A brand that sells motion parts online needs an AC servo motor for small machine tools, packaging lines and retrofits. Its customers already have the drive, the cables and a bored mounting plate, so a new motor must bolt on and run without changes. It must turn smoothly at low speed. No parking brake is wanted.

Most returns come from dirty or damaged connectors and from failed encoders. The connectors must survive a parcel and arrive clean. A workshop must be able to change the encoder without taking out the rotor.

| Need | Target or limit |
|---|---|
| Continuous output | 10 N m at 2,500 rpm, 2.6 kW |
| Short peak | 25 N m |
| Customer's drive | 220 V three-phase; 10 A continuous, 25 A peak; set for 8 poles |
| Position signals | 2,500 lines, index, three commutation tracks; 5 V line drivers |
| Cables | Size 28 round plugs, 4 and 15 pins |
| Mounting | 130 mm square flange; 110 h7 pilot, 5 mm high; four M8 on a 145 mm circle |
| Shaft end | 22 h6, ending 57 mm from the mounting face; open keyway 6 wide, 3.5 deep, 40 long; M6 end thread |
| Shaft load | 900 N across, 32 mm ahead of the mounting face; 300 N along |
| Bearing life | 8,000 h at 2,500 rpm and 900 N |
| Length behind mounting face | 230 mm at most |
| Height above shaft axis, connectors closed | 130 mm at most |
| Mass | 11 kg at most |
| Protection | IP65 |
| Surroundings | -15 to 40 C; bolted to aluminium plate, 400 x 400 x 20 mm |
| Volume | 20,000 a year |
| Factory cost | US$110 at most |

The designer's answer:

**What the limits ask for**

The customer's plate fixes the front of the motor and the drive fixes the pole count. That leaves 230 mm of length in which to make 10 N m without a fan. At 25 A the drive must get 25 N m, so the winding has to give about 1 N m per ampere. The 900 N side load sizes the front bearing.

**1. One coil per tooth, to save length**

Twelve slots suit eight poles with one coil round each tooth. These end turns reach only 11.2 mm past the stack. A distributed winding would span 45 degrees, about 38 mm of arc at mid-slot. Its ends would rise some 19 mm plus a 7 mm bundle, or 26 mm. That adds 15 mm at each end and takes the 209 mm body to about 239 mm, over the limit.

The stack is 80 mm long with a 78 mm bore. Rated torque needs an air-gap shear of 10 / (2 x pi x 0.039² x 0.08) = 13 kPa, which is moderate for a motor without a fan.

Each coil has 30 turns of two 0.85 mm wires. At 10 A the copper carries 10 / (2 x 0.567) = 8.8 A/mm². Four coils in series give an estimated 71 V per 1,000 rpm, or 178 V at rated speed. The winding's own drop comes on top and has to be worked out against 220 V.

**2. A rotor that cogs less**

Eight poles and twelve slots cog every 15 degrees. Two rows of magnets, staggered by 7.5 degrees, oppose each other's main cogging. The tiles also thin toward their edges. One lamination serves both halves of the core, because the second half is turned over.

At 2,500 rpm a 21 g tile pulls outward with 0.021 x 0.036 x 262² = 52 N. Glue holds it at 0.05 MPa, far below its strength, with a 0.4 mm glass band over both rows. The air gap is 39 - (34.5 + 3.5 + 0.4) = 0.6 mm.

**3. An extruded housing that grips the stator**

A cast-iron housing loses on mass. The aluminium one weighs about 2,990 mm² x 140 mm x 2.7 g/cm³ = 1.1 kg. In iron it would weigh 3.0 kg and bring the motor to 11.7 kg. A die-cast housing needs draft: one degree over 140 mm is 2.4 mm, too much beside a 3.3 mm wall. A 6063-T6 extrusion has none, and its die costs little, which suits the cost aim.

The corners are cut back to 64.3 mm from the axis. The M8 bolt axes lie 8.2 mm outside that, so a 13 mm head clears by 1.7 mm. The M5 shield screws go into the thick metal near the ends of the flats, one to a side. At peak torque each carries 25 / (4 x 0.0677) = 92 N sideways.

The stator is shrunk in, 0.14 to 0.20 mm tight. At 100 C the aluminium outgrows the steel by 122 x 11e-6 x 80 = 0.11 mm, so the loosest fit still keeps 0.03 mm. That grips to about 300 N m against the 25 N m peak, so it needs no key.

**4. Bearings: float at the front, hold at the rear**

The bearing centres are 137.5 mm apart and the side load hangs 44.5 mm ahead of the front one. The front reaction is 900 x 182 / 137.5 = 1,190 N and the rear 290 N.

The front bearing must pass over the 22 mm shaft end, so its bore is 25 mm. A thin 6905, rated near 7 kN, would last (7,000 / 1,190)³ million turns, about 1,350 h. A 6205, rated 14 kN, lasts about 10,800 h. Behind, a 6204 with 290 N across and 440 N along, spring included, lasts about 21,000 h.

For a 76 K rise the housing outgrows the shaft by 137.5 x 11e-6 x 76 = 0.11 mm. The rear bearing is clamped, so this movement goes to the front, away from the encoder. A wave spring in a 2.5 mm room preloads the front bearing with about 140 N.

**5. An encoder that a workshop can change**

A bare disc and reading head would cost less, but would need clean alignment at every repair. A closed 48 mm encoder with its own bearings is bought instead. Its hollow shaft is drawn onto a 9 mm, 1:10 cone by an M4 screw. A spring plate stops the case from turning, and its slots trim the electrical zero.

The cover carries the 15-pin socket. Its harness runs one and a third turns round the encoder, so the cover can lie beside the motor while still plugged in.

**6. Leads, earth and water**

Three 1.5 mm² leads rise behind the winding through a grommet into a hollow pedestal. There are 20 mm between the housing's flat and the solder cups for their slack. The pedestal stands on a bare milled pad, which earths it. Serrated washers carry the earth on to the socket's shell.

O-rings seal both shields and the M5 screws lie outside them. A lip seal closes the shaft, and flat gaskets close the cover, pedestal and sockets. Strapped rubber caps protect the sockets in the parcel.

**7. Where the cost aim decides**

Current alternates at only 2,500 / 60 x 4 = 167 Hz, so 0.5 mm electrical steel serves and dearer 0.35 mm sheet is left out. Slot insulation is PET, which saves money but limits temperature.

**Making**

- Housing: extruded, sawn, bored, milled, tapped and painted, with bores, ends and earth pad masked.
- Shields, encoder cover and pedestal: die-cast A380. Only seats, joint faces and holes are machined. Castings need draft and even walls.
- Shaft: C45, turned, keyways milled, ground between centres, then drilled and tapped at both ends.
- Stator and rotor sheets: stamped M400-50A, bonded into stacks.
- Bearing retainer: stamped S355, tapped and zinc plated.
- End insulators: moulded PPS-GF40.
- Liners and separators: cut from formed PET channel. Wedges and label: die-cut PET.
- Balance rings: turned 6061-T6. Flat gaskets: die-cut nitrile.
- Bought: bearings, seals, magnets, wire, banding tape, encoder, sockets, caps, harness plug, small hardware.

**Assembly**

1. Insulate the stator stack, wind it by needle, add separators and wedges, and impregnate.
2. Warm the housing to 160 C and drop the stator onto its shoulder. Fit the grommet.
3. Build and balance the rotor. Add the front bearing, retainer, rear bearing and circlip in that order, then screw the rear shield to the retainer.
4. Slide the rotor in from the rear and fasten the shield.
5. Fit the wave spring, front shield and shaft seal.
6. Fit the earth lug and pedestal, solder the leads and close the power socket.
7. Set the encoder at electrical zero, plug in the harness and close the cover.

To change an encoder, remove the cover, the plug, two M3 screws and the centre screw. The rotor stays in place. Set the new encoder at electrical zero.

**Check against the brief**

| Target | Verdict |
|---|---|
| 10 N m at 2,500 rpm | To be tested; estimate 10.8 N m at 10 A |
| 25 N m peak | To be tested; estimate 25.4 N m at 25 A, a thin margin |
| Drive, signals, cables | Met by 8 poles and the bought encoder and sockets; voltage to be tested and pin order checked with the buyer |
| Mounting and shaft end | Met: 130 flange, 110 h7 x 5 pilot, four M8 on 145; 22 h6 to 57 mm, 6 x 3.5 x 40 keyway, M6. The keyway's width still needs its N9 tolerance |
| 900 N and 300 N | Met; about 41 MPa in the shaft at the keyway's end, with peak torque; tripled for notches, 123 MPa, under C45's fatigue limit of about 250 MPa |
| 8,000 h bearing life | About 10,800 h at the front by load rating; grease life at about 96 C to be tested |
| Length 230 mm | Met, 209 mm |
| Height 130 mm | Met, 118 mm over the cap's tab |
| Mass 11 kg | Met, 9.8 kg estimated |
| IP65; smooth running; parcel | To be tested |
| -15 to 40 C | Missed at 40 C by estimate: hot spots near 137 C, PET good for about 130 C; the cold end to be tested |
| Encoder change | Met in layout; freeing the hub from its cone is to be tested, and the hub needs a jacking thread, which isn't drawn yet |
| 20,000 a year | Not shown; the processes suit it, but winding time has to be worked out |
| US$110 | Not costed; a costing must precede release; the extrusion, die castings and 0.5 mm sheet serve it, but the slot insulation that must replace PET costs more |

Weak spots:

- The winding is estimated at 127 C on the plate, with hot spots near 137 C. PET is normally limited to about 130 C, so continuous rated duty at 40 C is missed by estimate. Liners, separators and wedges must change to a class F laminate of aramid paper and polyester film, good for 155 C, which costs more.
- There is no temperature sensor. A poorer mounting plate needs a lower rating, because the encoder already runs just under its 100 C limit, by estimate. This must be measured, and a hotter-rated encoder fitted if it is over.
- The housing may reach 96 C, too hot to touch. It must carry a hot-surface warning, and its instructions must tell the machine's builder to guard it wherever hands can reach, without shutting off its cooling air.
- At -15 C the tightest shrink fit puts an estimated 165 MPa in the housing wall, close to the yield of 6063-T6. The stress at its grooves must be worked out; if they yield, the housing needs a stronger alloy such as 6082-T6.

The model that follows still has PET in its slots and no hot-surface warning. No motor should be sold without the new slot insulation, the warning and those instructions.

design.py (build123d, millimetres) builds the pieces and their assembly, and ends with product, the parts list, where each made piece names the folder of its shop programs. Its other words: bodies: what moves as one, the first standing still; joins: how the copies of a body hold; joints: a tree, each at 0 in the pose drawn; flexible: thin and springy; cables: drawn only; order: each copy with the way it comes from, and how far; show: about six seconds of the product at work; stands: false if it is held, hung or bolted down; mounted: what a wall, door or bench holds; in_place: wound, tied or threaded where it sits; carries: the load of its use; yearly: how many are made in a year; spec: the ratings, loads, sizes and flows of such a product; drives: what moves each axis; tolerances: datums, sizes and fits that matter, by piece. Part 1 of 2:

FILE: design.py
import math

from build123d import *


# Round pieces are built along z, which points to the rear of the motor, with y up.
# Sizes that end in _AT are stations along the shaft, measured rearward from the mounting face.

# Mounting face: 130 frame, pilot 110 h7, four M8 bolts on PCD 145
FRAME = 130
AXIS_HEIGHT = FRAME / 2
FLANGE_T, FLANGE_CORNER = 14, 12
PILOT_D, PILOT_H = 110, 5
BOLT_CIRCLE, BOLT_MOUTH = 145, 11
BOLT_HOLE = 9  # the cored holes narrow to this at the back
RECESS_D, NOSE_D = 99, 65
FACE_RIB_W, FACE_RIB_H = 6, 2.5

# Die castings
STOCK = 0.5
DRAFT, CORE_DRAFT = 1.5, 3
WEB, RIB_W, CAST_R, HOLLOW_DRAFT = 4, 3.5, 1.5, 2.2
RIM = 62.3  # inner edge of the shields' cored rims
SIDE_CORE_OUT = [(RIM, 14, 1.2), (RIM, 28.5, 1.2), (56.5, 28.5, 1.2)]
REAR_CORE_OUTS = [SIDE_CORE_OUT, [(RIM, -14, 1.2), (56.5, -28.5, 10), (50, -39.5, 1.2), (RIM, -39.5, 2)]]
FRONT_CORE_OUTS = [SIDE_CORE_OUT, [(RIM, -14, 1.2), (56.5, -28.5, 10), (47.5, -42, 1.2), (56, -44.5, 3), (RIM, -48, 1.2)],
                   [(47.5, 42, 1.2), (51, 37.5, 1.2), (54.5, 41.5, 3), (RIM, 41.5, 1.2), (RIM, 48, 1.2), (56, 44.5, 3)]]
LEAD_IN = 0.5

# Housing profile
HOUSING_L = 140
FLAT_W, BARREL_R, EDGE_R = 84, 64.5, 2.5
SIDE_GROOVES, SIDE_GROOVE_W, PROFILE_R = (12, 19, 26), 4.2, 0.5
TOP_GROOVE, TOP_GROOVE_W, TOP_GROOVE_DEPTH = 25, 3, 1.5
TIE_SCREWS = [(-35, 58), (-58, -35), (35, -58), (58, 35)]
TIE_COUNTERBORE, FRONT_SINK = 10, 6.5
REAR_SINK, TIE_THREAD, TIE_DRILL = 5.5, 13, 16
RAW_BORE, REGISTER_D, REGISTER_L = 120, 123, 8
SPIGOT_D, SPIGOT_L, SPIGOT_BORE = REGISTER_D - 0.04, 7, 116
RING_BORE, RING_CORD, RING_GROOVE_D, RING_GROOVE_W, RING_FROM_FACE = 119, 2, 119.8, 2.65, 3.5

# Flat gaskets of 50 Shore A nitrile: free and fitted thickness
GASKET_T, GASKET_ROOM = 1.5, 1.2

# Rear shield and encoder cover
REAR_AT, REAR_T = FLANGE_T + HOUSING_L, 11
BACK_AT = REAR_AT + REAR_T
BODY_L = 209  # to the back of the cover
COVER_AT = BACK_AT + GASKET_ROOM
COVER_L = BODY_L - COVER_AT
COVER_D, COVER_WALL, COVER_DRAFT, COVER_ROOF, COVER_RIM, COVER_SEAL_W = 81, 3, 1, 4, 1.5, 4
COVER_SEAT = 57
TOWER_BOSS_GAP, TOWER_BOSS_H = 26.4, 9.5
EAR_CIRCLE, EAR_D, EAR_T, EAR_PAD_D, EAR_THREAD, EAR_DRILL = 93, 11, 4.8, 7.5, 8.5, 10

# Shaft: 22 h6 with a 6 mm keyway to DIN 6885 and an M6 end thread
SHAFT_D, SHAFT_OUT, SHAFT_END_L = 22, 57, 50
KEY_W, KEY_DEPTH, KEY_L, KEY_TURN = 6, 3.5, 40, 7
SHOULDER_R, SHOULDER_LEAD, CENTRE_OVER = 0.5, 0.15, 0.4
END_THREAD, END_DRILL = 22, 25

# Bearings and seal: bore, outside, width, outside of the inner ring
FRONT_BEARING, FRONT_BEARING_AT = (25, 52, 15, 33.6), 5  # 6205-2RS C3
REAR_BEARING, REAR_BEARING_AT = (20, 47, 14, 28.6), 143  # 6204-2RS C3
BALL_D, JOURNAL_TIGHT = 7.9, 0.01
SEAL_D, SEAL_W, SEAL_AT = 40, 5, -4
SEAL_TIGHT = 0.2  # rubber-covered seal to ISO 6194 in an H8 seat
SEAL_LIP_BORE, SPRING_AT = 35, 2.5
FRONT_HUB_D, FRONT_HUB_END = 60, 22
REAR_HUB_D, REAR_RELIEF_D, REAR_BORE, RETAINER_NIP = 55, 37, 14, 0.3
RETAINER_D, RETAINER_BORE, RETAINER_T, RETAINER_CIRCLE = 72, 41, 4, 58
RETAINER_SPOT_D, RETAINER_SINK = 8, 1
CIRCLIP_D, CIRCLIP_T, CIRCLIP_GROOVE_W = 19, 1.2, 1.3  # DIN 471
CIRCLIP_AT = REAR_BEARING_AT + REAR_BEARING[2]

# Stator
SHEET_T, SHEETS, STACK_AT = 0.5, 160, 36
STACK_L = SHEET_T * SHEETS
STACK_END = STACK_AT + STACK_L
# With the seat's tolerance and the die's 0.01 the stack is 0.14 to 0.20 tight. At 100 C 0.03 is left, which holds 300 N m; at -15 C the wall bears 165 MPa at most.
STATOR_SEAT, STATOR_SHRINK, STATOR_BORE = 122, 0.15, 78
NOTCH_W, NOTCH_DEPTH = 5, 1.5
SLOTS, TOOTH_W, SLOT_MOUTH, SLOT_TOP, SLOT_FLOOR, SLOT_R = 12, 10, 3, 41, 55.2, 0.8
LINER_T, LINER_MOUTH, LINER_OUT, WEDGE_T, WEDGE_W, SEPARATOR_OUT = 0.5, 3.2, 2, 0.5, 6.6, 13
SADDLE_T, FENCE_T, FENCE_H, LIP_T, LIP_H, LIP_BACK, INSULATOR_D, INSULATOR_BORE = 4, 2, 11.5, 1.6, 9.5, 0.3, 119, 112
COIL_BEND, NEEDLE_LANE = 2, SLOT_MOUTH
LINER_L, SEPARATOR_L = STACK_L + 2 * LINER_OUT, STACK_L + 2 * SEPARATOR_OUT

# Rotor
POLES, STAGGER = 8, 7.5
CORE_D, CORE_BORE, CORE_SEAT, BALANCE_BORE = 69, 30.04, 30.08, 30  # the sheets are 0.04 tight; the aluminium rings 0.08, to stay tight at 110 C
CORE_KEY_DEPTH = 1.8
NIB_W, NIB_H, PIN_HOLE, PIN_CIRCLE = 2.4, 0.8, 6, 46
MAGNET_T, MAGNET_EDGE, MAGNET_ARC, MAGNET_L = 3.5, 1.3, 40, 39.5
BAND_T = 0.4
BALANCE_D, BALANCE_T = 74, 6
COLLAR_D, NECK_D, JOURNAL_END = 33, 26, 160

# Encoder, heights from the rear shield's back
ENCODER_D, ENCODER_FROM, ENCODER_H, ENCODER_BOSS_H = 48, 4, 28, 8.5
ENCODER_CIRCLE, ENCODER_SLOT_W, ENCODER_SLOT_ARC, PLATE_T, PLATE_W, PLATE_FOOT = 60, 3.3, 12, 0.3, 14, 9
STUB_D, TAPER, TAPER_L, STUB_THREAD, STUB_DRILL = 9, 1 / 10, 10, 9, 11  # the 9 mm 1:10 cone and M4 centre screw of 48 mm servo encoders
HUB_D, HUB_GAP, HUB_SCREW_H, HUB_COUNTERBORE = 14, 0.3, 19, 8
HEADER_DROP, HEADER_W, HEADER_L, HEADER_H = 8, 22, 4.2, 5
PLUG_W, PLUG_T, PLUG_IN, PLUG_OUT, LATCH_W, LATCH_H, BARB = 20, 2.6, 3, 3, 6, 0.5, 0.4
HARNESS_D, HARNESS_COIL_R, HARNESS_BEND = 4, 32, 15
SHAFT_END_AT = BACK_AT + ENCODER_FROM + TAPER_L

# Pedestal, YD28 sockets and their caps
PEDESTAL_W, PEDESTAL_H, PEDESTAL_R = 42, 26, 3
POWER_AT, SIGNAL_AT = 129, 187
PEDESTAL_WALL, PEDESTAL_FLOOR, FLOOR_R, LAND, WINDOW = 4, 3.2, 0.6, (32, 36, 3), (18, 33, 6)
EARTH_PAD, EARTH_PAD_DEPTH = (LAND[0] + 1, LAND[1] + 1, LAND[2] + 0.5), 0.3  # within 0.05 from the top face
PEDESTAL_SCREWS = (25, 12)
LEAD_HOLE_D, LEAD_HOLE_AT, EARTH_AT = 12, 137, 122
SOCKET_W, SOCKET_T, SOCKET_PITCH, SOCKET_D, SOCKET_H = 39, 3.5, 31, 33, 24
RELIEF_H, RELIEF_W, RELIEF_DEPTH = 7.5, 1.5, 0.7
SOCKET_TAIL_D, SOCKET_TAIL_L, SOLDER_CUP_L, SOCKET_HOLE, POWER_PIN_PITCH = 24, 4, 3, 25, 9
M3_THREAD, M3_DRILL = 6.5, 7.5
LUG_T, LUG_REACH, LUG_H = 0.8, 6.3, 8
CAP_D, CAP_H, CAP_LID_D, CAP_LID_T = 37, 17, 39.5, 1.5
STRAP_W, STRAP_T, STRAP_OUT, TAB_OUT, TAB_GRIP = 8, 1.2, 28.5, 29, (7, 3, 0.4)
LABEL, LABEL_AT = (40, 32, 0.2), 40

# Metric threads: pitch, clearance hole, and outside and thickness of the serrated washer to DIN 6798 A
PITCH = {3: 0.5, 4: 0.7, 5: 0.8, 6: 1.0}
CLEAR = {3: 3.4, 4: 4.5, 5: 5.5}
WASHER_D, WASHER_T = {3: 6, 4: 8}, {3: 0.4, 4: 0.5}
ON_BASE = (Align.CENTER, Align.CENTER, Align.MIN)
HANGING = (Align.CENTER, Align.CENTER, Align.MAX)


def polar(radius, angle):
    return radius * math.cos(math.radians(angle)), radius * math.sin(math.radians(angle))


def ring_of(diameter, count, start=0):
    return [polar(diameter / 2, start + 360 * k / count) for k in range(count)]


def grid_of(across, along):
    return [(sx * across / 2, sy * along / 2) for sx, sy in ((1, 1), (-1, 1), (-1, -1), (1, -1))]


def lean(height, angle):
    return height * math.tan(math.radians(angle))


def level(points, z):
    return [(x, y, z) for x, y in points]


BOLTS = ring_of(BOLT_CIRCLE, 4, 45)
CORE_PINS = ring_of(2 * BARREL_R, 4, 45)
EARS = ring_of(EAR_CIRCLE, 4, 45)
RETAINER_SCREWS = ring_of(RETAINER_CIRCLE, 3, 90)
ENCODER_SCREWS = ring_of(ENCODER_CIRCLE, 2)
SOCKET_SCREWS = grid_of(SOCKET_PITCH, SOCKET_PITCH)
REAR_HUB_FACE = REAR_BEARING_AT + RETAINER_NIP - REAR_AT
REAR_SEAT_FLOOR = CIRCLIP_AT - REAR_AT


def outline(points, plane=Plane.XY):
    """A closed outline through points (u, v); a third number rounds that corner."""
    with BuildSketch(plane) as sketch:
        with BuildLine():
            Polyline([p[:2] for p in points], close=True)
        make_face()
        for radius in {p[2] for p in points if len(p) > 2}:
            corners = [p[:2] for p in points if p[2:] == (radius,)]
            fillet([v for v in sketch.vertices() if any(math.dist((v.X, v.Y), c) < 0.001 for c in corners)], radius)
    return sketch.sketch


def half_section(points):
    """An outline of (radius, z) points, to revolve about z."""
    return outline(points, Plane.XZ)


def corners(room, mouth):
    """The edges of a cored room, except those at its mouth and the seams of its round walls."""
    walls = [wall.edges() for wall in room.faces()]
    return [edge for edge in room.edges() if abs(edge.center().Z - mouth) > 0.01 and sum(edge in rim for rim in walls) == 2]


def tapped_hole(size, thread, drilled):
    """The room of a blind tapped hole that runs from the origin toward -z."""
    core = (size - PITCH[size]) / 2
    with BuildPart() as hole:
        revolve(half_section([(0, 0), (0, -drilled - lean(core, 31)), (core, -drilled), (core, -thread), (size / 2, -thread), (size / 2, 0)]), Axis.Z)
    return hole.part


def core_outs(outlines, face, depth):
    """The pockets that thin each side of a shield's rim, sunk from a face toward -z."""
    with BuildPart() as pockets:
        for points in outlines:
            with BuildPart(mode=Mode.PRIVATE) as pocket:
                extrude(outline(points, Plane.XY.offset(face)), depth, dir=(0, 0, -1))
                draft(pocket.faces().filter_by(Plane.XY, reverse=True), Plane.XY.offset(face), -CORE_DRAFT)
            with PolarLocations(0, 4):
                add(pocket.part)
    return pockets.part


def spigot_profile(face, way):
    """A shield's spigot with its O-ring groove, from the joint face to its end."""
    r, groove = SPIGOT_D / 2, RING_GROOVE_D / 2
    near, far = RING_FROM_FACE - RING_GROOVE_W / 2, RING_FROM_FACE + RING_GROOVE_W / 2
    steps = [(r, 0), (r, near), (groove, near), (groove, far), (r, far), (r, SPIGOT_L - LEAD_IN), (r - LEAD_IN, SPIGOT_L), (SPIGOT_BORE / 2 - 1, SPIGOT_L)]
    return [(radius, face + way * z) for radius, z in steps]


def frame_points(grooved):
    """The body's section: four flats, and a relief at each corner for the mounting bolts."""
    half, flat = FRAME / 2, FLAT_W / 2

    def barrel(v):
        return math.sqrt(BARREL_R ** 2 - v ** 2)

    def grooves(centres, width, floor):
        edges = [(c - width / 2, c + width / 2) for c in sorted([*centres, *(-c for c in centres)])]
        return [(u, v, PROFILE_R) for a, b in edges for u, v in ((half, a), (floor(a), a), (floor(b), b), (half, b))] if grooved else []

    side = grooves(SIDE_GROOVES, SIDE_GROOVE_W, barrel)
    top = grooves([TOP_GROOVE], TOP_GROOVE_W, lambda v: half - TOP_GROOVE_DEPTH)
    points = []
    for (c, s), cuts in zip(((1, 0), (0, 1), (-1, 0), (0, -1)), (side, top, side, top)):
        face = [(barrel(flat), -flat, EDGE_R), (half, -flat, EDGE_R), *cuts, (half, flat, EDGE_R), (barrel(flat), flat, EDGE_R)]
        points += [(u * c - v * s, u * s + v * c, r) for u, v, r in face]
    return points


# ---------------------------------------------------------------- frame

def cast_front_shield():
    front, back, spigot_end, hub_end = -PILOT_H - STOCK, FLANGE_T + STOCK, FLANGE_T + SPIGOT_L + STOCK, FRONT_HUB_END + STOCK
    pilot, spigot, seat, seal, lip = PILOT_D / 2 + STOCK, SPIGOT_D / 2 + STOCK, FRONT_BEARING[1] / 2 - 0.3, SEAL_D / 2 - 0.3, SEAL_LIP_BORE / 2 - STOCK
    with BuildPart() as casting:
        with BuildSketch(Plane.XY.offset(back)):
            RectangleRounded(FRAME, FRAME, FLANGE_CORNER)
        extrude(amount=-back - STOCK)
        draft(casting.faces().filter_by(Plane.XY, reverse=True), Plane.XY.offset(back), -DRAFT)
        revolve(half_section([(0, front), (pilot, front), (pilot + 0.3, 0), (spigot + 0.3, FLANGE_T), (spigot, spigot_end), (FRONT_HUB_D / 2 + 2, spigot_end),
                              (FRONT_HUB_D / 2 + 2, hub_end), (0, hub_end)]), Axis.Z)
        # Recess between pilot ring and nose, with four ribs on the diagonals
        with BuildPart(mode=Mode.SUBTRACT) as recess:
            revolve(half_section([(NOSE_D / 2, front), (RECESS_D / 2, front), (RECESS_D / 2 - 0.5, 0), (NOSE_D / 2 + 0.5, 0)]), Axis.Z)
            with BuildSketch(Plane.YX):
                with PolarLocations((NOSE_D + RECESS_D) / 4, 4, 45):
                    Rectangle((RECESS_D - NOSE_D) / 2 + 3, FACE_RIB_W)
            extrude(amount=FACE_RIB_H, taper=10, mode=Mode.SUBTRACT)
            fillet(corners(recess.part, front), 0.8)
        # Hollow that clears the winding, with four more ribs
        with BuildPart(mode=Mode.SUBTRACT) as hollow:
            taper = lean(hub_end - WEB, HOLLOW_DRAFT)
            revolve(half_section([(FRONT_HUB_D / 2, hub_end), (FRONT_HUB_D / 2 + taper, WEB), (SPIGOT_BORE / 2 - taper, WEB), (SPIGOT_BORE / 2, hub_end)]), Axis.Z)
            with BuildSketch(Plane.XY.offset(WEB)):
                with PolarLocations((FRONT_HUB_D + SPIGOT_BORE) / 4, 4):
                    Rectangle((SPIGOT_BORE - FRONT_HUB_D) / 2 + 3, RIB_W)
            extrude(amount=FLANGE_T - WEB, taper=CORE_DRAFT, mode=Mode.SUBTRACT)
            fillet(corners(hollow.part, hub_end), 1)
        # A cored flute thins the nose behind each front rib
        with Locations(level(ring_of(FRONT_HUB_D + 3, 4, 45), WEB / 2)):
            Cone(2, 2.8, hub_end - WEB / 2, align=ON_BASE, mode=Mode.SUBTRACT)
        # Cored seats of seal and bearing, mounting holes and screw holes
        revolve(half_section([(0, front), (seal, front), (seal - 0.5, SEAL_AT + SEAL_W - STOCK), (lip, SEAL_AT + SEAL_W - STOCK), (lip + 0.2, SPRING_AT + STOCK),
                              (seat - 0.8, SPRING_AT + STOCK), (seat, hub_end), (0, hub_end)]), Axis.Z, mode=Mode.SUBTRACT)
        with Locations(level(BOLTS, -STOCK)):
            Cone(BOLT_MOUTH / 2 + 0.1, BOLT_HOLE / 2 - 0.4, back + STOCK, align=ON_BASE, mode=Mode.SUBTRACT)
        with Locations(level(TIE_SCREWS, FRONT_SINK - STOCK)):
            Cone(TIE_COUNTERBORE / 2 - 0.3, TIE_COUNTERBORE / 2 - 0.7, FRONT_SINK, align=HANGING, mode=Mode.SUBTRACT)
            Cone(CLEAR[5] / 2 - 0.3, CLEAR[5] / 2 - 0.7, back + STOCK - FRONT_SINK, align=ON_BASE, mode=Mode.SUBTRACT)
        # Core-outs in the flange's back
        add(core_outs(FRONT_CORE_OUTS, back, back - WEB - 1), mode=Mode.SUBTRACT)
        with Locations(level(CORE_PINS, back)):
            Cone(1.2, 1.7, 8, align=HANGING, mode=Mode.SUBTRACT)
    return casting.part


def make_front_shield():
    pilot, seat, seal, lip = PILOT_D / 2, FRONT_BEARING[1] / 2, SEAL_D / 2, SEAL_LIP_BORE / 2
    spigot = spigot_profile(FLANGE_T, 1)
    with BuildPart() as shield:
        add(cast_front_shield())
        # Turned: pilot, mounting face, spigot, bearing seat and seal seat
        revolve(half_section([(seal + LEAD_IN, -PILOT_H), (pilot - LEAD_IN, -PILOT_H), (pilot, LEAD_IN - PILOT_H), (pilot, 0), (FRAME, 0), (FRAME, FLANGE_T), *spigot,
                              (spigot[-1][0], FRONT_HUB_END), (seat + LEAD_IN, FRONT_HUB_END), (seat, FRONT_HUB_END - LEAD_IN), (seat, SPRING_AT), (lip, SPRING_AT),
                              (lip, SEAL_AT + SEAL_W), (seal, SEAL_AT + SEAL_W), (seal, LEAD_IN - PILOT_H)]), Axis.Z, mode=Mode.INTERSECT)
        with Locations(BOLTS):
            Hole(BOLT_HOLE / 2)
        with Locations(TIE_SCREWS):
            Hole(CLEAR[5] / 2)
            Cylinder(TIE_COUNTERBORE / 2, FRONT_SINK, align=ON_BASE, mode=Mode.SUBTRACT)
    return shield.part


def make_housing():
    register, shoulder = REGISTER_D / 2, STACK_AT - FLANGE_T
    with BuildPart() as housing:
        extrude(outline(frame_points(grooved=True)), HOUSING_L, dir=(0, 0, 1))
        # A register for each shield, and the stator's seat with its shoulder
        revolve(half_section([(0, 0), (register + LEAD_IN, 0), (register, 1), (register, REGISTER_L), (RAW_BORE / 2, REGISTER_L), (RAW_BORE / 2, shoulder), (STATOR_SEAT / 2, shoulder),
                              (STATOR_SEAT / 2, HOUSING_L - REGISTER_L - 1), (register, HOUSING_L - REGISTER_L), (register, HOUSING_L - 1), (register + LEAD_IN, HOUSING_L), (0, HOUSING_L)]),
                Axis.Z, mode=Mode.SUBTRACT)
        hole = tapped_hole(5, TIE_THREAD, TIE_DRILL)
        with Locations(level(TIE_SCREWS, HOUSING_L)):
            add(hole, mode=Mode.SUBTRACT)
        with Locations(TIE_SCREWS):
            add(hole, rotation=(180, 0, 0), mode=Mode.SUBTRACT)
        # Under the pedestal: a pad, milled and left bare, for the earth lug and the pedestal's land; lead hole, M4 earth thread and four M3
        with BuildSketch(Plane.XZ.offset(-FRAME / 2)):
            with Locations((0, POWER_AT - FLANGE_T)):
                RectangleRounded(*EARTH_PAD)
        extrude(amount=EARTH_PAD_DEPTH, mode=Mode.SUBTRACT)
        with BuildSketch(Plane.XZ.offset(-FRAME / 2)):
            with Locations((0, LEAD_HOLE_AT - FLANGE_T)):
                Circle(LEAD_HOLE_D / 2)
            with Locations((0, EARTH_AT - FLANGE_T)):
                Circle(4 / 2)
            with Locations([(x, POWER_AT - FLANGE_T + z) for x, z in grid_of(*PEDESTAL_SCREWS)]):
                Circle(3 / 2)
        extrude(amount=10, mode=Mode.SUBTRACT)
    return housing.part


def cast_rear_shield():
    back, floor, hub_end, spigot_end = REAR_T + STOCK, REAR_T - WEB, REAR_HUB_FACE - STOCK, -SPIGOT_L - STOCK
    spigot, seat = SPIGOT_D / 2 + STOCK, REAR_BEARING[1] / 2 - 0.3
    with BuildPart() as casting:
        extrude(outline(frame_points(grooved=False), Plane.XY.offset(-STOCK)), back + STOCK, taper=DRAFT)
        fillet(casting.edges().group_by(Axis.Z)[-1], 2)
        # Spigot and bearing hub
        revolve(half_section([(0, hub_end), (REAR_HUB_D / 2 + 2, hub_end), (REAR_HUB_D / 2 + 2, spigot_end), (spigot, spigot_end), (spigot + 0.3, 0), (0, 0)]), Axis.Z)
        # Hollow with six ribs, and bosses for the screws of cover, retainer and encoder
        with BuildPart(mode=Mode.SUBTRACT) as hollow:
            taper = lean(floor - hub_end, HOLLOW_DRAFT)
            revolve(half_section([(REAR_HUB_D / 2, hub_end), (SPIGOT_BORE / 2, hub_end), (SPIGOT_BORE / 2 - taper, floor), (REAR_HUB_D / 2 + taper, floor)]), Axis.Z)
            with BuildSketch(Plane.YX.offset(-floor)):
                with PolarLocations((REAR_HUB_D + SPIGOT_BORE) / 4, 6):
                    Rectangle((SPIGOT_BORE - REAR_HUB_D) / 2 + 3, RIB_W)
            extrude(amount=floor, taper=CORE_DRAFT + 1, mode=Mode.SUBTRACT)
            with Locations(level(EARS, floor)):
                Cone(4, 4.5, EAR_DRILL, align=HANGING, mode=Mode.SUBTRACT)
            with Locations(level(RETAINER_SCREWS, hub_end)):
                Cone(4, 4.8, floor - hub_end, align=ON_BASE, mode=Mode.SUBTRACT)
            with Locations(level(ENCODER_SCREWS, floor)):
                Cone(3.2, 3.6, ENCODER_BOSS_H, align=HANGING, mode=Mode.SUBTRACT)
            fillet(corners(hollow.part, hub_end), 0.8)
        # Cored bearing seat, with a relief for the inner ring and its circlip
        relief = REAR_RELIEF_D / 2
        revolve(half_section([(0, hub_end), (seat, hub_end), (seat - 0.7, REAR_SEAT_FLOOR - STOCK), (relief, REAR_SEAT_FLOOR - STOCK), (relief - 0.4, floor, 1), (REAR_BORE / 2, floor),
                              (REAR_BORE / 2 - 0.5, back), (0, back)]), Axis.Z, mode=Mode.SUBTRACT)
        # Core-outs and cored screw holes in the back
        add(core_outs(REAR_CORE_OUTS, back, back - WEB), mode=Mode.SUBTRACT)
        with Locations(level(RETAINER_SCREWS, back)):
            Cone(CLEAR[4] / 2 - 0.8, CLEAR[4] / 2 - 0.3, REAR_T - 1, align=HANGING, mode=Mode.SUBTRACT)
        with Locations(level(TIE_SCREWS, back - REAR_SINK)):
            Cone(TIE_COUNTERBORE / 2 - 0.7, TIE_COUNTERBORE / 2 - 0.3, REAR_SINK, align=ON_BASE, mode=Mode.SUBTRACT)
            Cone(CLEAR[5] / 2 - 0.7, CLEAR[5] / 2 - 0.3, back + STOCK - REAR_SINK, align=HANGING, mode=Mode.SUBTRACT)
    return casting.part


def make_rear_shield():
    seat = REAR_BEARING[1] / 2
    spigot = spigot_profile(0, -1)
    cover_hole, encoder_hole = tapped_hole(4, EAR_THREAD, EAR_DRILL), tapped_hole(3, M3_THREAD, M3_DRILL)
    with BuildPart() as shield:
        add(cast_rear_shield())
        # Turned: spigot, joint face, bearing seat and back
        revolve(half_section([(FRAME, 0), *spigot, (spigot[-1][0], REAR_HUB_FACE), (seat + LEAD_IN, REAR_HUB_FACE), (seat, REAR_HUB_FACE + LEAD_IN), (seat, REAR_SEAT_FLOOR), (0, REAR_SEAT_FLOOR),
                              (0, REAR_T), (FRAME, REAR_T)]), Axis.Z, mode=Mode.INTERSECT)
        with Locations(level(TIE_SCREWS, REAR_T)):
            CounterBoreHole(CLEAR[5] / 2, TIE_COUNTERBORE / 2, REAR_SINK)
        with Locations(level(RETAINER_SCREWS, REAR_T)):
            CounterBoreHole(CLEAR[4] / 2, RETAINER_SPOT_D / 2, RETAINER_SINK)
        with Locations(level(EARS, REAR_T)):
            add(cover_hole, mode=Mode.SUBTRACT)
        with Locations(level(ENCODER_SCREWS, REAR_T)):
            add(encoder_hole, mode=Mode.SUBTRACT)
    return shield.part


def cover_outline(inset, top, z=0):
    """The round cup with the square tower that carries the encoder socket."""
    with BuildSketch(Plane.XY.offset(z)) as sketch:
        Circle(COVER_D / 2 - inset)
        Rectangle(PEDESTAL_W + 1 - 2 * inset, top, align=(Align.CENTER, Align.MIN))
        fillet(sketch.vertices().filter_by(lambda v: v.Y > 1), PEDESTAL_R)
    return sketch.sketch


def cover_foot(z=0):
    """The cover's sealing rim with its four ears."""
    rim = cover_outline(-COVER_RIM, COVER_SEAT - 1)
    with BuildSketch(Plane.XY.offset(z)) as sketch:
        add(rim)
        with PolarLocations(EAR_CIRCLE / 2 - EAR_D / 2, 4, 45):
            SlotCenterToCenter(EAR_D, EAR_D)
    return sketch.sketch


def cover_room(z):
    """The cover's inside; a boss along each corner of the tower keeps the socket's screw holes blind."""
    wall, under = (PEDESTAL_W + 1) / 2 - COVER_WALL, COVER_SEAT - TOWER_BOSS_H
    half = [(wall, 0), (wall, under, PEDESTAL_R), (TOWER_BOSS_GAP / 2, under, 2), (TOWER_BOSS_GAP / 2, COVER_SEAT - COVER_ROOF, PEDESTAL_R)]
    tower = outline(half + [(-u, *rest) for u, *rest in half[::-1]])
    with BuildSketch(Plane.XY.offset(z)) as sketch:
        Circle(COVER_D / 2 - COVER_WALL)
        add(tower)
        fillet(sketch.vertices().filter_by(lambda v: 1 < v.Y < COVER_D / 2), PEDESTAL_R)
    return sketch.sketch


def cast_encoder_cover():
    with BuildPart() as casting:
        extrude(cover_outline(0, COVER_SEAT + 0.22 + lean(COVER_L, COVER_DRAFT), -STOCK), COVER_L + STOCK, taper=COVER_DRAFT)
        fillet(casting.edges().group_by(Axis.Z)[-1], 2)
        extrude(cover_foot(-STOCK), EAR_T + STOCK, taper=CORE_DRAFT)
        with Locations(level(EARS, -STOCK)):
            Cone(EAR_PAD_D / 2 + STOCK - 0.1, EAR_PAD_D / 2 + STOCK + 0.1, GASKET_ROOM, align=HANGING)
        with BuildPart(mode=Mode.SUBTRACT) as room:
            extrude(cover_room(-STOCK), COVER_L + STOCK - COVER_WALL)
            draft(room.faces().filter_by(Plane.XY, reverse=True), Plane.XY.offset(-STOCK), DRAFT)
            fillet(room.edges().group_by(Axis.Z)[-1], CAST_R)
    return casting.part


def make_encoder_cover():
    seat = Plane(origin=(0, COVER_SEAT, SIGNAL_AT - COVER_AT), x_dir=(1, 0, 0), z_dir=(0, 1, 0))
    hole = tapped_hole(3, M3_THREAD, M3_DRILL)
    with BuildPart() as cover:
        add(cast_encoder_cover())
        split(bisect_by=Plane.XY)
        split(bisect_by=seat, keep=Keep.BOTTOM)
        with Locations(seat):
            Cylinder(SOCKET_HOLE / 2, 2 * COVER_ROOF, align=HANGING, mode=Mode.SUBTRACT)
            with Locations(SOCKET_SCREWS):
                add(hole, mode=Mode.SUBTRACT)
        # A pad under each ear stands on the shield and sets the gasket's squeeze
        with Locations(EARS):
            Cylinder(EAR_PAD_D / 2, GASKET_ROOM, align=HANGING)
            Hole(CLEAR[4] / 2)
    return cover.part


def pedestal_window():
    """The leads' way through the floor. It runs up through the floor's fillet, so that its ends meet the walls without a lip."""
    below = EARTH_PAD_DEPTH + STOCK
    with BuildPart() as window:
        with BuildSketch(Plane.XY.offset(-below)):
            RectangleRounded(*WINDOW)
        extrude(amount=below + PEDESTAL_FLOOR + FLOOR_R, taper=5)
    return window.part


def cast_pedestal():
    inner, boss = PEDESTAL_W / 2 - PEDESTAL_WALL - lean(PEDESTAL_H, 2), SOCKET_PITCH / 2 - 4
    corner = [(inner, boss, 1), (boss, boss, 3), (boss, inner, 1)]
    room = [(u * c - v * s, u * s + v * c, r) for c, s in ((1, 0), (0, 1), (-1, 0), (0, -1)) for u, v, r in corner]
    with BuildPart() as casting:
        with BuildSketch(Plane.XY.offset(GASKET_ROOM)):
            RectangleRounded(PEDESTAL_W, PEDESTAL_W, PEDESTAL_R)
        extrude(amount=PEDESTAL_H - GASKET_ROOM, taper=COVER_DRAFT)
        # A land stands on the housing's bare pad inside the gasket: it earths the pedestal and sets the squeeze
        with BuildSketch(Plane.XY.offset(GASKET_ROOM).reverse()):
            RectangleRounded(*LAND)
        extrude(amount=GASKET_ROOM + EARTH_PAD_DEPTH + STOCK, taper=5)
        # Hollow with a screw boss in each corner and a window in the floor
        with BuildPart(mode=Mode.SUBTRACT) as hollow:
            extrude(outline(room, Plane.XY.offset(PEDESTAL_FLOOR)), PEDESTAL_H)
            draft(hollow.faces().filter_by(Plane.XY, reverse=True), Plane.XY.offset(PEDESTAL_FLOOR), -2)
            fillet(hollow.edges().group_by(Axis.Z)[0], FLOOR_R)
        add(pedestal_window(), mode=Mode.SUBTRACT)
    return casting.part


def make_pedestal():
    hole = tapped_hole(3, M3_THREAD, M3_DRILL)
    with BuildPart() as pedestal:
        add(cast_pedestal())
        split(bisect_by=Plane.XY.offset(-EARTH_PAD_DEPTH))
        with Locations(level(SOCKET_SCREWS, PEDESTAL_H)):
            add(hole, mode=Mode.SUBTRACT)
        with Locations(grid_of(*PEDESTAL_SCREWS)):
            Hole(CLEAR[3] / 2)
    return pedestal.part


def make_pedestal_gasket():
    with BuildPart() as gasket:
        with BuildSketch():
            RectangleRounded(PEDESTAL_W, PEDESTAL_W, PEDESTAL_R)
            RectangleRounded(*LAND, mode=Mode.SUBTRACT)
        extrude(amount=GASKET_T)
    return gasket.part


def make_cover_gasket():
    with BuildPart() as gasket:
        extrude(cover_foot(), GASKET_T)
        extrude(cover_outline(COVER_SEAL_W - COVER_RIM, COVER_SEAT - COVER_ROOF), GASKET_T, mode=Mode.SUBTRACT)
        with Locations(EARS):
            Hole(EAR_PAD_D / 2)
    return gasket.part


def make_bearing_retainer():
    """It bears on the rear bearing's outer ring alone, with 3.6 kN from three screws at 1 N m."""
    with BuildPart() as retainer:
        Cylinder(RETAINER_D / 2, RETAINER_T, align=ON_BASE)
        Hole(RETAINER_BORE / 2)
        with Locations(RETAINER_SCREWS):
            Hole(4 / 2)
    return retainer.part


def make_rating_label():
    with BuildPart() as label:
        with BuildSketch():
            RectangleRounded(*LABEL[:2], 1.5)
        extrude(amount=LABEL[2])
    return label.part


# ---------------------------------------------------------------- stator

HALF_SLOT = 180 / SLOTS


def flank(u, inset=0):
    """Half a slot's width at radius u, less a layer on the tooth."""
    return lean(u, HALF_SLOT) - (TOOTH_W / 2 + inset) / math.cos(math.radians(HALF_SLOT))


def slot_points():
    """One slot along x, with its mouth running into the bore."""
    half = [(STATOR_BORE / 2 - 1.5, SLOT_MOUTH / 2, 0.5), (SLOT_TOP, SLOT_MOUTH / 2, 0.5), (SLOT_TOP, flank(SLOT_TOP), SLOT_R), (SLOT_FLOOR, flank(SLOT_FLOOR), SLOT_R)]
    return [(u, -v, r) for u, v, r in half] + half[::-1]


def make_stator_lamination():
    slot = outline(slot_points())
    with BuildPart() as sheet:
        with BuildSketch():
            Circle((STATOR_SEAT + STATOR_SHRINK) / 2)
            Circle(STATOR_BORE / 2, mode=Mode.SUBTRACT)
            with PolarLocations(0, SLOTS, HALF_SLOT):
                add(slot, mode=Mode.SUBTRACT)
            # The notch lines up the sheets, indexes the stack in the winder and marks the top, where the leads leave
            with Locations((0, STATOR_SEAT / 2)):
                RectangleRounded(NOTCH_W, 2 * NOTCH_DEPTH, 0.5, mode=Mode.SUBTRACT)
        extrude(amount=SHEET_T)
    return sheet.part


def make_slot_liner():
    """A channel that lines the slot; its lips cover the tooth tips and take the wedge, and its ends stand out of the stack for creepage and locate the end insulators."""
    top, under, floor = SLOT_TOP, SLOT_TOP + LINER_T, SLOT_FLOOR - LINER_T
    half = [(floor, flank(floor, LINER_T), SLOT_R - LINER_T), (under, flank(under, LINER_T), SLOT_R - LINER_T), (under, LINER_MOUTH / 2), (top, LINER_MOUTH / 2),
            (top, flank(top), SLOT_R), (SLOT_FLOOR, flank(SLOT_FLOOR), SLOT_R)]
    with BuildPart() as liner:
        extrude(outline([(u, -v, *r) for u, v, *r in half] + half[::-1], Plane.XY.offset(-LINER_OUT)), LINER_L, dir=(0, 0, 1))
    return liner.part


def make_phase_separator():
    """A folded strip that fills the needle's lane: two layers lie between the two phases of each slot, from wedge to floor and out past the end turns."""
    fold, floor, half = SLOT_TOP + LINER_T + WEDGE_T, SLOT_FLOOR - LINER_T, NEEDLE_LANE / 2
    leg = [(fold, half, SLOT_R), (floor, half), (floor, half - LINER_T), (fold + LINER_T, half - LINER_T, SLOT_R - LINER_T)]
    with BuildPart() as separator:
        extrude(outline([(u, -v, *r) for u, v, *r in leg] + leg[::-1], Plane.XY.offset(-SEPARATOR_OUT)), SEPARATOR_L, dir=(0, 0, 1))
    return separator.part


def make_slot_wedge():
    with BuildPart() as wedge:
        with BuildSketch(Plane.YZ.offset(SLOT_TOP + LINER_T)):
            RectangleRounded(WEDGE_W, LINER_L, 1.5, align=(Align.CENTER, Align.MIN))
        extrude(amount=WEDGE_T)
    return wedge.part


def make_end_insulator():
    """A ring with a saddle for each tooth, and fences that keep the end turns off the housing and the rotor."""
    bore, tip = INSULATOR_BORE / 2, STATOR_BORE / 2 + LIP_BACK
    with BuildPart() as saddle:
        extrude(outline([(-TOOTH_W / 2, 0), (TOOTH_W / 2, 0), (TOOTH_W / 2, SADDLE_T, COIL_BEND), (-TOOTH_W / 2, SADDLE_T, COIL_BEND)], Plane.YZ.offset(tip + 1)), bore - tip, dir=(1, 0, 0))
        with BuildSketch():
            with Locations((tip + LIP_T / 2, 0)):
                Rectangle(LIP_T, TOOTH_W + 0.6)
        extrude(amount=LIP_H, taper=1)
    with BuildPart() as insulator:
        revolve(half_section([(bore, 0), (INSULATOR_D / 2, 0), (INSULATOR_D / 2, FENCE_T), (bore + FENCE_T + 0.2, FENCE_T, 0.5), (bore + FENCE_T, FENCE_H), (bore + 0.2, FENCE_H)]), Axis.Z)
        with PolarLocations(0, SLOTS):
            add(saddle.part)
    return insulator.part


def make_coil():
    """30 turns of two 0.85 mm wires in layers round the tooth that lies along x, clear of the needle's lane; copper fills 31% of the slot and 48% of the bundle. Drawn as one bundle"""
    inner, top, floor = TOOTH_W / 2 + LINER_T, SLOT_TOP + LINER_T, SLOT_FLOOR - LINER_T
    bend, straight = inner - COIL_BEND, STACK_L / 2 + SADDLE_T - COIL_BEND
    c, s = polar(1, HALF_SLOT)
    half_slot = [(top, flank(top, LINER_T)), (floor, flank(floor, LINER_T)), (floor, NEEDLE_LANE / 2), (top, NEEDLE_LANE / 2)]
    start = top * c + flank(top, LINER_T) * s
    bundle = [(max(u * c + v * s, start), u * s - v * c, SLOT_R - LINER_T) for u, v in half_slot]
    with BuildPart() as coil:
        extrude(outline(bundle), straight)
        revolve(outline(bundle, Plane.XY.offset(straight)), Axis((0, bend, straight), (1, 0, 0)), 90)
        extrude(coil.faces().sort_by(Axis.Y)[0], bend)
        mirror(about=Plane.XZ)
        mirror(about=Plane.XY)
    return coil.part


# ---------------------------------------------------------------- rotor

def cone(depth):
    """The radius of the encoder's cone at a depth from its large end."""
    return (STUB_D - TAPER * depth) / 2


def shaft_profile():
    """The shaft's turned outline (radius, station) from the output end to the encoder stub."""
    end, front, collar, core = SHAFT_D / 2, (FRONT_BEARING[0] + JOURNAL_TIGHT) / 2, COLLAR_D / 2, CORE_SEAT / 2
    neck, rear, stub = NECK_D / 2, (REAR_BEARING[0] + JOURNAL_TIGHT) / 2, STUB_D / 2
    step, collar_at, core_at, core_end = SHAFT_END_L - SHAFT_OUT, FRONT_BEARING_AT + FRONT_BEARING[2], STACK_AT - BALANCE_T, STACK_END + BALANCE_T + 2
    return [(end - 1, -SHAFT_OUT), (end, 1 - SHAFT_OUT), (end, step, SHOULDER_R), (front - SHOULDER_LEAD, step), (front, step + LEAD_IN), (front, collar_at, 0.5), (collar - 0.3, collar_at), (collar, collar_at + 0.3),
            (collar, core_at), (core, core_at, 0.5), (core, core_end - 1.5), (core - LEAD_IN, core_end), (neck, core_end, 1), (neck, REAR_BEARING_AT), (rear, REAR_BEARING_AT, 0.5),
            (rear, JOURNAL_END - LEAD_IN), (rear - LEAD_IN, JOURNAL_END), (stub, JOURNAL_END, 1), (stub, SHAFT_END_AT - TAPER_L),
            (cone(TAPER_L - 0.3), SHAFT_END_AT - 0.3), (cone(TAPER_L) - 0.3, SHAFT_END_AT)]


def make_shaft():
    """It is ground between whole 60 degree centres. Both ends are drilled and tapped after that, and the centres' rims stay as the threads' lead-ins."""
    end_hole, stub_hole = tapped_hole(6, END_THREAD, END_DRILL), tapped_hole(4, STUB_THREAD, STUB_DRILL)
    front, rear = (6 + CENTRE_OVER) / 2, (4 + CENTRE_OVER) / 2
    with BuildPart() as shaft:
        revolve(half_section([(0, lean(front, 60) - SHAFT_OUT), (front, -SHAFT_OUT), *shaft_profile(), (rear, SHAFT_END_AT), (0, SHAFT_END_AT - lean(rear, 60))]), Axis.Z)
        with BuildSketch(Plane.XY.offset(CIRCLIP_AT)):
            Circle(NECK_D / 2)
            Circle(CIRCLIP_D / 2, mode=Mode.SUBTRACT)
        extrude(amount=CIRCLIP_GROOVE_W, mode=Mode.SUBTRACT)
        # The keyway is open at the shaft's end and empty: the key goes in with the user's coupling
        with BuildSketch(Plane.XZ.offset(SHAFT_D / 2 - KEY_DEPTH)):
            with Locations((0, -SHAFT_OUT)):
                SlotOverall(2 * KEY_L, KEY_W, rotation=90)
        extrude(amount=KEY_DEPTH, mode=Mode.SUBTRACT)
        # A second keyway takes the tabs of the rotor laminations
        with BuildSketch(Plane.XZ.offset(CORE_SEAT / 2 - CORE_KEY_DEPTH)):
            SlotCenterPoint((0, STACK_END), (0, STACK_AT), KEY_W)
        extrude(amount=CORE_KEY_DEPTH, mode=Mode.SUBTRACT)
        with Locations((0, 0, -SHAFT_OUT)):
            add(end_hole, rotation=(180, 0, 0), mode=Mode.SUBTRACT)
        with Locations((0, 0, SHAFT_END_AT)):
            add(stub_hole, mode=Mode.SUBTRACT)
    return shaft.part


def make_rotor_lamination():
    """Nibs space the magnets. They lie half the stagger off the key tab, so that the second half of the stack, turned over, staggers its row."""
    with BuildPart() as sheet:
        with BuildSketch():
            Circle(CORE_D / 2)
            with PolarLocations(CORE_D / 2, POLES, 180 / POLES - STAGGER / 2):
                RectangleRounded(2 * NIB_H, NIB_W, 0.3)
            Circle(CORE_BORE / 2, mode=Mode.SUBTRACT)
            with Locations((0, -CORE_BORE / 2)):
                RectangleRounded(KEY_W - 0.1, 2 * (CORE_KEY_DEPTH - 0.3), 0.3)
            with Locations(ring_of(PIN_CIRCLE, POLES)):
                Circle(PIN_HOLE / 2, mode=Mode.SUBTRACT)
        extrude(amount=SHEET_T)
    return sheet.part


def make_magnet():
    """A tile that thins toward its edges, against cogging. It is shorter than its half of the stack, so nothing bears on its ends."""
    seat, half = CORE_D / 2, MAGNET_ARC / 2
    with BuildPart() as magnet:
        with BuildSketch():
            with BuildLine():
                inside = ThreePointArc(polar(seat, half), (seat, 0), polar(seat, -half))
                outside = ThreePointArc(polar(seat + MAGNET_EDGE, -half), (seat + MAGNET_T, 0), polar(seat + MAGNET_EDGE, half))
                Line(inside @ 1, outside @ 0)
                Line(outside @ 1, inside @ 0)
            make_face()
        extrude(amount=MAGNET_L)
    return magnet.part


def make_retaining_band():
    with BuildPart() as band:
        Cylinder(CORE_D / 2 + MAGNET_T + BAND_T, STACK_L, align=ON_BASE)
        Hole(CORE_D / 2 + MAGNET_T)
    return band.part


def make_balance_ring():
    with BuildPart() as ring:
        Cylinder(BALANCE_D / 2, BALANCE_T, align=ON_BASE)
        Hole(BALANCE_BORE / 2)
        chamfer(ring.edges().filter_by(GeomType.CIRCLE), LEAD_IN)
    return ring.part


def make_bearing_inner(bore, outside, width, shoulder):
    with BuildPart() as ring:
        revolve(half_section([(bore / 2, 0, 1), (shoulder / 2, 0), (shoulder / 2, width), (bore / 2, width, 1)]), Axis.Z)
        with Locations((0, 0, width / 2)):
            Torus((bore + outside) / 4, BALL_D / 2 + 0.03, mode=Mode.SUBTRACT)
    return ring.part


def make_bearing_outer(bore, outside, width, shoulder):
    """The outer ring, with its two recessed seals and the balls between them as one body"""
    inner, land = shoulder / 2 + 0.03, outside / 2 - 4
    with BuildPart() as ring:
        revolve(half_section([(inner, 0.4), (land, 0.4), (land, 0), (outside / 2, 0, 1), (outside / 2, width, 1), (land, width), (land, width - 0.4), (inner, width - 0.4)]), Axis.Z)
        with Locations((0, 0, width / 2)):
            Torus((bore + outside) / 4, BALL_D / 2)
    return ring.part


def make_wave_spring():
    """Four waves, 3.6 mm high when free, press with 140 N in their 2.5 mm room (85 to 165 N over its tolerances); drawn 0.2 mm higher than the room"""
    waves, strip, width, radius, steps = 4, 0.6, 4, FRONT_BEARING[1] / 2 - 2.15, 8
    swing = (FRONT_BEARING_AT - SPRING_AT + 0.2 - strip) / 2
    with BuildPart() as wave:
        for k in range(steps + 1):
            with BuildSketch(Plane.XZ.rotated((0, 0, 360 / waves * k / steps))):
                with Locations((radius, swing * math.sin(2 * math.pi * k / steps))):
                    Rectangle(width, strip)
        loft()
    with BuildPart() as spring:
        with PolarLocations(0, waves):
            add(wave.part)
    return spring.part


def make_circlip():
    with BuildPart() as clip:
        with BuildSketch():
            with Locations((0, -0.5)):
                Circle(CIRCLIP_D / 2 + 2.1)
            with Locations((-3, 11.2), (3, 11.2)):
                Circle(2.2)
                Circle(1, mode=Mode.SUBTRACT)
            Circle(CIRCLIP_D / 2, mode=Mode.SUBTRACT)
            Rectangle(2, CIRCLIP_D, align=(Align.CENTER, Align.MIN), mode=Mode.SUBTRACT)
        extrude(amount=CIRCLIP_T)
    return clip.part


def make_shaft_seal():
    shaft, rim = FRONT_BEARING[0] / 2, (SEAL_D + SEAL_TIGHT) / 2
    with BuildPart() as seal:
        revolve(half_section([(shaft, 0.3), (shaft + 2, 0.3), (shaft + 2.4, 0.7), (rim - 2.6, 0.7), (rim - 2.2, 0), (rim - 0.4, 0), (rim, 0.4), (rim, SEAL_W - 1), (rim - 0.5, SEAL_W), (rim - 1.6, SEAL_W),
                              (rim - 1.6, 2.2), (shaft + 2.5, 2.2), (shaft + 2.5, SEAL_W - 0.4), (shaft + 0.8, SEAL_W - 0.4), (shaft - 0.2, SEAL_W - 1.4), (shaft + 0.8, 1.8), (shaft, 1)]), Axis.Z)
    return seal.part


# ---------------------------------------------------------------- encoder

def make_encoder_body():
    """The bought encoder's case, which holds its bearings, optics and board, with its spring plate and the harness's socket."""
    leg, toe = (ENCODER_CIRCLE - PLATE_FOOT) / 2, (ENCODER_CIRCLE + PLATE_FOOT) / 2
    half = [(leg, ENCODER_FROM), (leg, PLATE_T), (toe, PLATE_T), (toe, 0), (leg - PLATE_T, 0), (leg - PLATE_T, ENCODER_FROM - PLATE_T)]
    plug = make_harness_plug()
    with BuildPart() as body:
        with Locations((0, 0, ENCODER_FROM)):
            Cylinder(ENCODER_D / 2, ENCODER_H - ENCODER_FROM, align=ON_BASE)
        fillet(body.edges().sort_by(Axis.Z)[-1], 1)
        # The spring plate keeps the case from turning and gives to the shaft's run-out and growth; its slots trim the electrical zero
        extrude(outline(half + [(-u, v) for u, v in half[::-1]], Plane.XZ), PLATE_W / 2, both=True)
        with BuildSketch():
            with BuildLine(mode=Mode.PRIVATE):
                arc = CenterArc((0, 0), ENCODER_CIRCLE / 2, -ENCODER_SLOT_ARC / 2, ENCODER_SLOT_ARC)
            with PolarLocations(0, 2):
                SlotArc(arc, ENCODER_SLOT_W)
        extrude(amount=PLATE_T, mode=Mode.SUBTRACT)
        Hole(HUB_D / 2 + HUB_GAP)
        with Locations((0, -HEADER_DROP - HEADER_L, ENCODER_H + HEADER_H / 2)):
            Box(HEADER_W, HEADER_L, HEADER_H, align=(Align.CENTER, Align.MIN, Align.CENTER))
            add(plug, mode=Mode.SUBTRACT)
    return body.part


def make_encoder_hub():
    """The bought encoder's hollow shaft: the centre screw draws it onto the cone, which centres, stops and drives it."""
    depth = TAPER_L + 1
    with BuildPart() as hub:
        revolve(half_section([(cone(0) + 0.3, ENCODER_FROM), (HUB_D / 2, ENCODER_FROM), (HUB_D / 2, ENCODER_H), (0, ENCODER_H), (0, ENCODER_FROM + depth),
                              (cone(depth), ENCODER_FROM + depth), (cone(0.3), ENCODER_FROM + 0.3)]), Axis.Z)
        with Locations((0, 0, ENCODER_H)):
            CounterBoreHole(CLEAR[4] / 2, HUB_COUNTERBORE / 2, ENCODER_H - HUB_SCREW_H)
    return hub.part


def make_harness_plug():
    """It goes in along y; the origin is the middle of its socket's mouth."""
    top = PLUG_T / 2 + LATCH_H
    with BuildPart() as plug:
        with Locations((0, PLUG_IN)):
            Box(PLUG_W, PLUG_IN + PLUG_OUT, PLUG_T, align=(Align.CENTER, Align.MAX, Align.CENTER))
        # The latch keys the plug
        extrude(outline([(-PLUG_OUT, 0), (PLUG_IN, 0), (PLUG_IN, top), (PLUG_IN / 2, top + BARB), (PLUG_IN / 2, top), (-PLUG_OUT, top)], Plane.YZ), LATCH_W / 2, both=True)
    return plug.part


# ---------------------------------------------------------------- sockets and small bought parts

POWER_PINS = grid_of(POWER_PIN_PITCH, POWER_PIN_PITCH)  # counted round from the key: 1 earth, 2 U, 3 V, 4 W
SIGNAL_PINS = ring_of(17, 10, 90) + ring_of(7.6, 5, 90)


def make_socket(pins, pin_d):
    """YD28 flanged socket."""
    insert = SOCKET_H - 14
    with BuildPart() as socket:
        with BuildSketch():
            RectangleRounded(SOCKET_W, SOCKET_W, PEDESTAL_R)
            with Locations(SOCKET_SCREWS):
                Circle(CLEAR[3] / 2, mode=Mode.SUBTRACT)
        extrude(amount=SOCKET_T)
        revolve(half_section([(0, -SOCKET_TAIL_L), (SOCKET_TAIL_D / 2, -SOCKET_TAIL_L), (SOCKET_TAIL_D / 2, 0), (SOCKET_D / 2, 0), (SOCKET_D / 2, SOCKET_H - 1), (SOCKET_D / 2 - 1, SOCKET_H),
                              (28 / 2, SOCKET_H), (28 / 2, insert), (0, insert)]), Axis.Z)
        # The thread's relief lies just under the cap's rim
        with BuildSketch(Plane.XY.offset(RELIEF_H)):
            Circle(SOCKET_D / 2)
            Circle(SOCKET_D / 2 - RELIEF_DEPTH, mode=Mode.SUBTRACT)
        extrude(amount=RELIEF_W, mode=Mode.SUBTRACT)
        with Locations((0, 28 / 2, insert)):
            Box(2.5, 2.5, 12, align=ON_BASE)
        with Locations(level(pins, -SOCKET_TAIL_L - SOLDER_CUP_L)):
            Cylinder(pin_d / 2, SOLDER_CUP_L + SOCKET_TAIL_L + insert + 10, align=ON_BASE)
    return socket.part

def make_socket_cap():
    """One rubber moulding: the cap with its pull tab, the strap, and the gasket under the socket's flange, which the four screws squeeze by a fifth."""
    lid = GASKET_ROOM + SOCKET_H
    top = lid + CAP_LID_T
    with BuildPart() as cap:
        with BuildSketch(Plane.XY.offset(GASKET_ROOM - GASKET_T)):
            RectangleRounded(SOCKET_W + 1, SOCKET_W + 1, PEDESTAL_R)
            Circle(SOCKET_HOLE / 2, mode=Mode.SUBTRACT)
            with Locations(SOCKET_SCREWS):
                Circle(CLEAR[3] / 2, mode=Mode.SUBTRACT)
        extrude(amount=GASKET_T)
        revolve(half_section([(0, lid), (SOCKET_D / 2, lid), (SOCKET_D / 2, top - CAP_H), (CAP_D / 2, top - CAP_H, 0.5), (CAP_D / 2 - 0.3, lid), (CAP_LID_D / 2, lid), (CAP_LID_D / 2, top),
                              (CAP_D / 2 - 2, top), (CAP_D / 2 - 2.5, top - 0.4), (0, top - 0.4)]), Axis.Z)
        extrude(outline([(-TAB_OUT, -5, 3), (-SOCKET_D / 2, -8), (-SOCKET_D / 2, 8), (-TAB_OUT, 5, 3)], Plane.XY.offset(lid)), CAP_LID_T)
        with BuildSketch(Plane.XY.offset(lid + CAP_LID_T / 2)):
            with Locations((0.5 + TAB_GRIP[1] / 2 - TAB_OUT, 0)):
                SlotOverall(*TAB_GRIP[:2], rotation=90)
        extrude(amount=CAP_LID_T / 2 + TAB_GRIP[2], both=True)
        root = SOCKET_W / 2
        with BuildSketch(Plane.XZ):
            with Locations((root, top / 2)):
                Ellipse(STRAP_OUT - root, top / 2)
                Ellipse(STRAP_OUT - root - STRAP_T, top / 2 - STRAP_T, mode=Mode.SUBTRACT)
                Rectangle(root, top, align=(Align.MAX, Align.CENTER), mode=Mode.SUBTRACT)
            with Locations((root, top)):
                Rectangle(2, STRAP_T, align=Align.MAX)
        extrude(amount=STRAP_W / 2, both=True)
    return cap.part


def make_lead_grommet():
    neck, rim, grip = LEAD_HOLE_D / 2, LEAD_HOLE_D / 2 + 1.5, 4
    with BuildPart() as grommet:
        revolve(half_section([(4, 1.5, 0.5), (rim, 1.5, 1), (rim, 0), (neck, 0), (neck, -grip), (rim - 0.5, -grip), (neck - 0.5, -grip - 1.5), (4, -grip - 1.5, 0.5)]), Axis.Z)
    return grommet.part


def make_earth_lug():
    """A ring terminal, its barrel bent upright."""
    with BuildPart() as lug:
        with BuildSketch():
            Circle(4)
            Rectangle(LUG_REACH + 0.5, 4, align=(Align.MIN, Align.CENTER))
            Circle(4.3 / 2, mode=Mode.SUBTRACT)
        extrude(amount=LUG_T)
        with Locations((LUG_REACH, 0)):
            Cylinder(1.9, LUG_H, align=ON_BASE)
    return lug.part


def make_serrated_washer(size):
    """Its twisted teeth cut through paint and lock the screw; drawn pressed flat"""
    with BuildPart() as washer:
        with BuildSketch():
            Circle(WASHER_D[size] / 2)
            Circle(CLEAR[size] / 2 - 0.1, mode=Mode.SUBTRACT)
            with PolarLocations(WASHER_D[size] / 2, 2 * size + 3):
                Rectangle(size / 3, 0.2, mode=Mode.SUBTRACT)
        extrude(amount=WASHER_T[size])
    return washer.part


def screw_blank(size, length, head):
    """The half section of a screw, with the outline of its head."""
    tip = 0.12 * size
    return half_section([(0, -length), (size / 2 - tip, -length), (size / 2, tip - length), (size / 2, 0), *head])


def make_cap_screw(size, length):
    head, key = {3: (5.5, 2.5), 4: (7, 3), 5: (8.5, 4)}[size]
    with BuildPart() as screw:
        revolve(screw_blank(size, length, [(head / 2, 0), (head / 2, size, 0.5), (0.62 * key, size), (0.5 * key - 0.1, size - 0.4), (0, size - 0.4)]), Axis.Z)
        with BuildSketch(Plane.XY.offset(size)):
            RegularPolygon(key / 2, 6, major_radius=False)
        extrude(amount=-0.55 * size, mode=Mode.SUBTRACT)
    return screw.part


def make_pan_screw(size, length):
    head, high = {3: (5.6, 2.4), 4: (8, 3.1)}[size]
    with BuildPart() as screw:
        revolve(screw_blank(size, length, [(head / 2, 0), (head / 2, high, high / 2), (0, high)]), Axis.Z)
        with Locations((0, 0, high)), PolarLocations(0, 2, 0, 180):
            Box(head / 2, size / 4, high / 2, align=HANGING, mode=Mode.SUBTRACT)
    return screw.part


# ---------------------------------------------------------------- assembly

PAD_Z, POWER_Z, SIGNAL_Z = FRAME - EARTH_PAD_DEPTH, FRAME + PEDESTAL_H, AXIS_HEIGHT + COVER_SEAT
SOCKET_SEATS = [(x, station + y, z + GASKET_ROOM + SOCKET_T) for station, z in ((POWER_AT, POWER_Z), (SIGNAL_AT, SIGNAL_Z)) for x, y in SOCKET_SCREWS]
MAGNET_PLACES = [(STACK_AT + (STACK_L - MAGNET_L) / 2 + row * STACK_L / 4, KEY_TURN + 360 * k / POLES + row * STAGGER / 2) for row in (-1, 1) for k in range(POLES)]
PLUG_AT = BACK_AT + ENCODER_H + HEADER_H / 2


def at(station, turn=0):
    """On the shaft's axis at a station, turned about it."""
    return Plane(origin=(0, station, AXIS_HEIGHT), x_dir=(-1, 0, 0), z_dir=(0, 1, 0)).location * Rot(0, 0, turn)


if __name__ == "__main__":
    over = Rot(0, 180, 0)
    teeth = [360 * k / SLOTS for k in range(SLOTS)]
    stator_lamination, rotor_lamination, magnet, balance_ring = make_stator_lamination(), make_rotor_lamination(), make_magnet(), make_balance_ring()
    slot_liner, slot_wedge, end_insulator, coil, socket_cap = make_slot_liner(), make_slot_wedge(), make_end_insulator(), make_coil(), make_socket_cap()
    shield_screw, retainer_screw, cover_screw = make_cap_screw(5, 16), make_cap_screw(4, 25), make_cap_screw(4, 12)
    socket_screw, pedestal_screw, encoder_screw = make_pan_screw(3, 10), make_pan_screw(3, 8), make_pan_screw(3, 6)
    phase_separator, socket_washer = make_phase_separator(), make_serrated_washer(3)
    assembly = Compound(children=[
        at(FLANGE_T) * make_housing(),  # Housing-1
        at(0) * make_front_shield(),  # Front shield-1
        at(REAR_AT) * make_rear_shield(),  # Rear shield-1
        *[at(FRONT_SINK) * Pos(x, y) * over * shield_screw for x, y in TIE_SCREWS],  # Shield screw
        *[at(BACK_AT - REAR_SINK) * Pos(x, y) * shield_screw for x, y in TIE_SCREWS],  # Shield screw
        *[at(station) * Torus((RING_BORE + RING_CORD) / 2, RING_CORD / 2) for station in (FLANGE_T + RING_FROM_FACE, REAR_AT - RING_FROM_FACE)],  # Shield O-ring
        *[at(STACK_AT + SHEET_T * k) * stator_lamination for k in range(SHEETS)],  # Stator lamination
        *[at(STACK_AT, turn + HALF_SLOT) * slot_liner for turn in teeth],  # Slot liner
        *[at(STACK_AT, turn + HALF_SLOT) * phase_separator for turn in teeth],  # Phase separator
        *[at(STACK_AT - LINER_OUT, turn + HALF_SLOT) * slot_wedge for turn in teeth],  # Slot wedge
        at(STACK_AT) * over * end_insulator,  # End insulator-1
        at(STACK_END) * end_insulator,  # End insulator-2
        *[at(STACK_AT + STACK_L / 2, turn) * coil for turn in teeth],  # Stator coil
        at(0, KEY_TURN) * make_shaft(),  # Shaft-1
        *[at(STACK_AT + SHEET_T * k, KEY_TURN) * rotor_lamination for k in range(SHEETS // 2)],  # Rotor lamination
        *[at(STACK_AT + SHEET_T * k + SHEET_T, KEY_TURN) * over * rotor_lamination for k in range(SHEETS // 2, SHEETS)],  # Rotor lamination
        *[at(station, turn) * magnet for station, turn in MAGNET_PLACES],  # Rotor magnet
        at(STACK_AT) * make_retaining_band(),  # Retaining band-1
        *[at(station) * balance_ring for station in (STACK_AT - BALANCE_T, STACK_END)],  # Balance ring
        at(FRONT_BEARING_AT) * make_bearing_inner(*FRONT_BEARING),  # Front bearing inner-1
        at(FRONT_BEARING_AT) * make_bearing_outer(*FRONT_BEARING),  # Front bearing outer-1
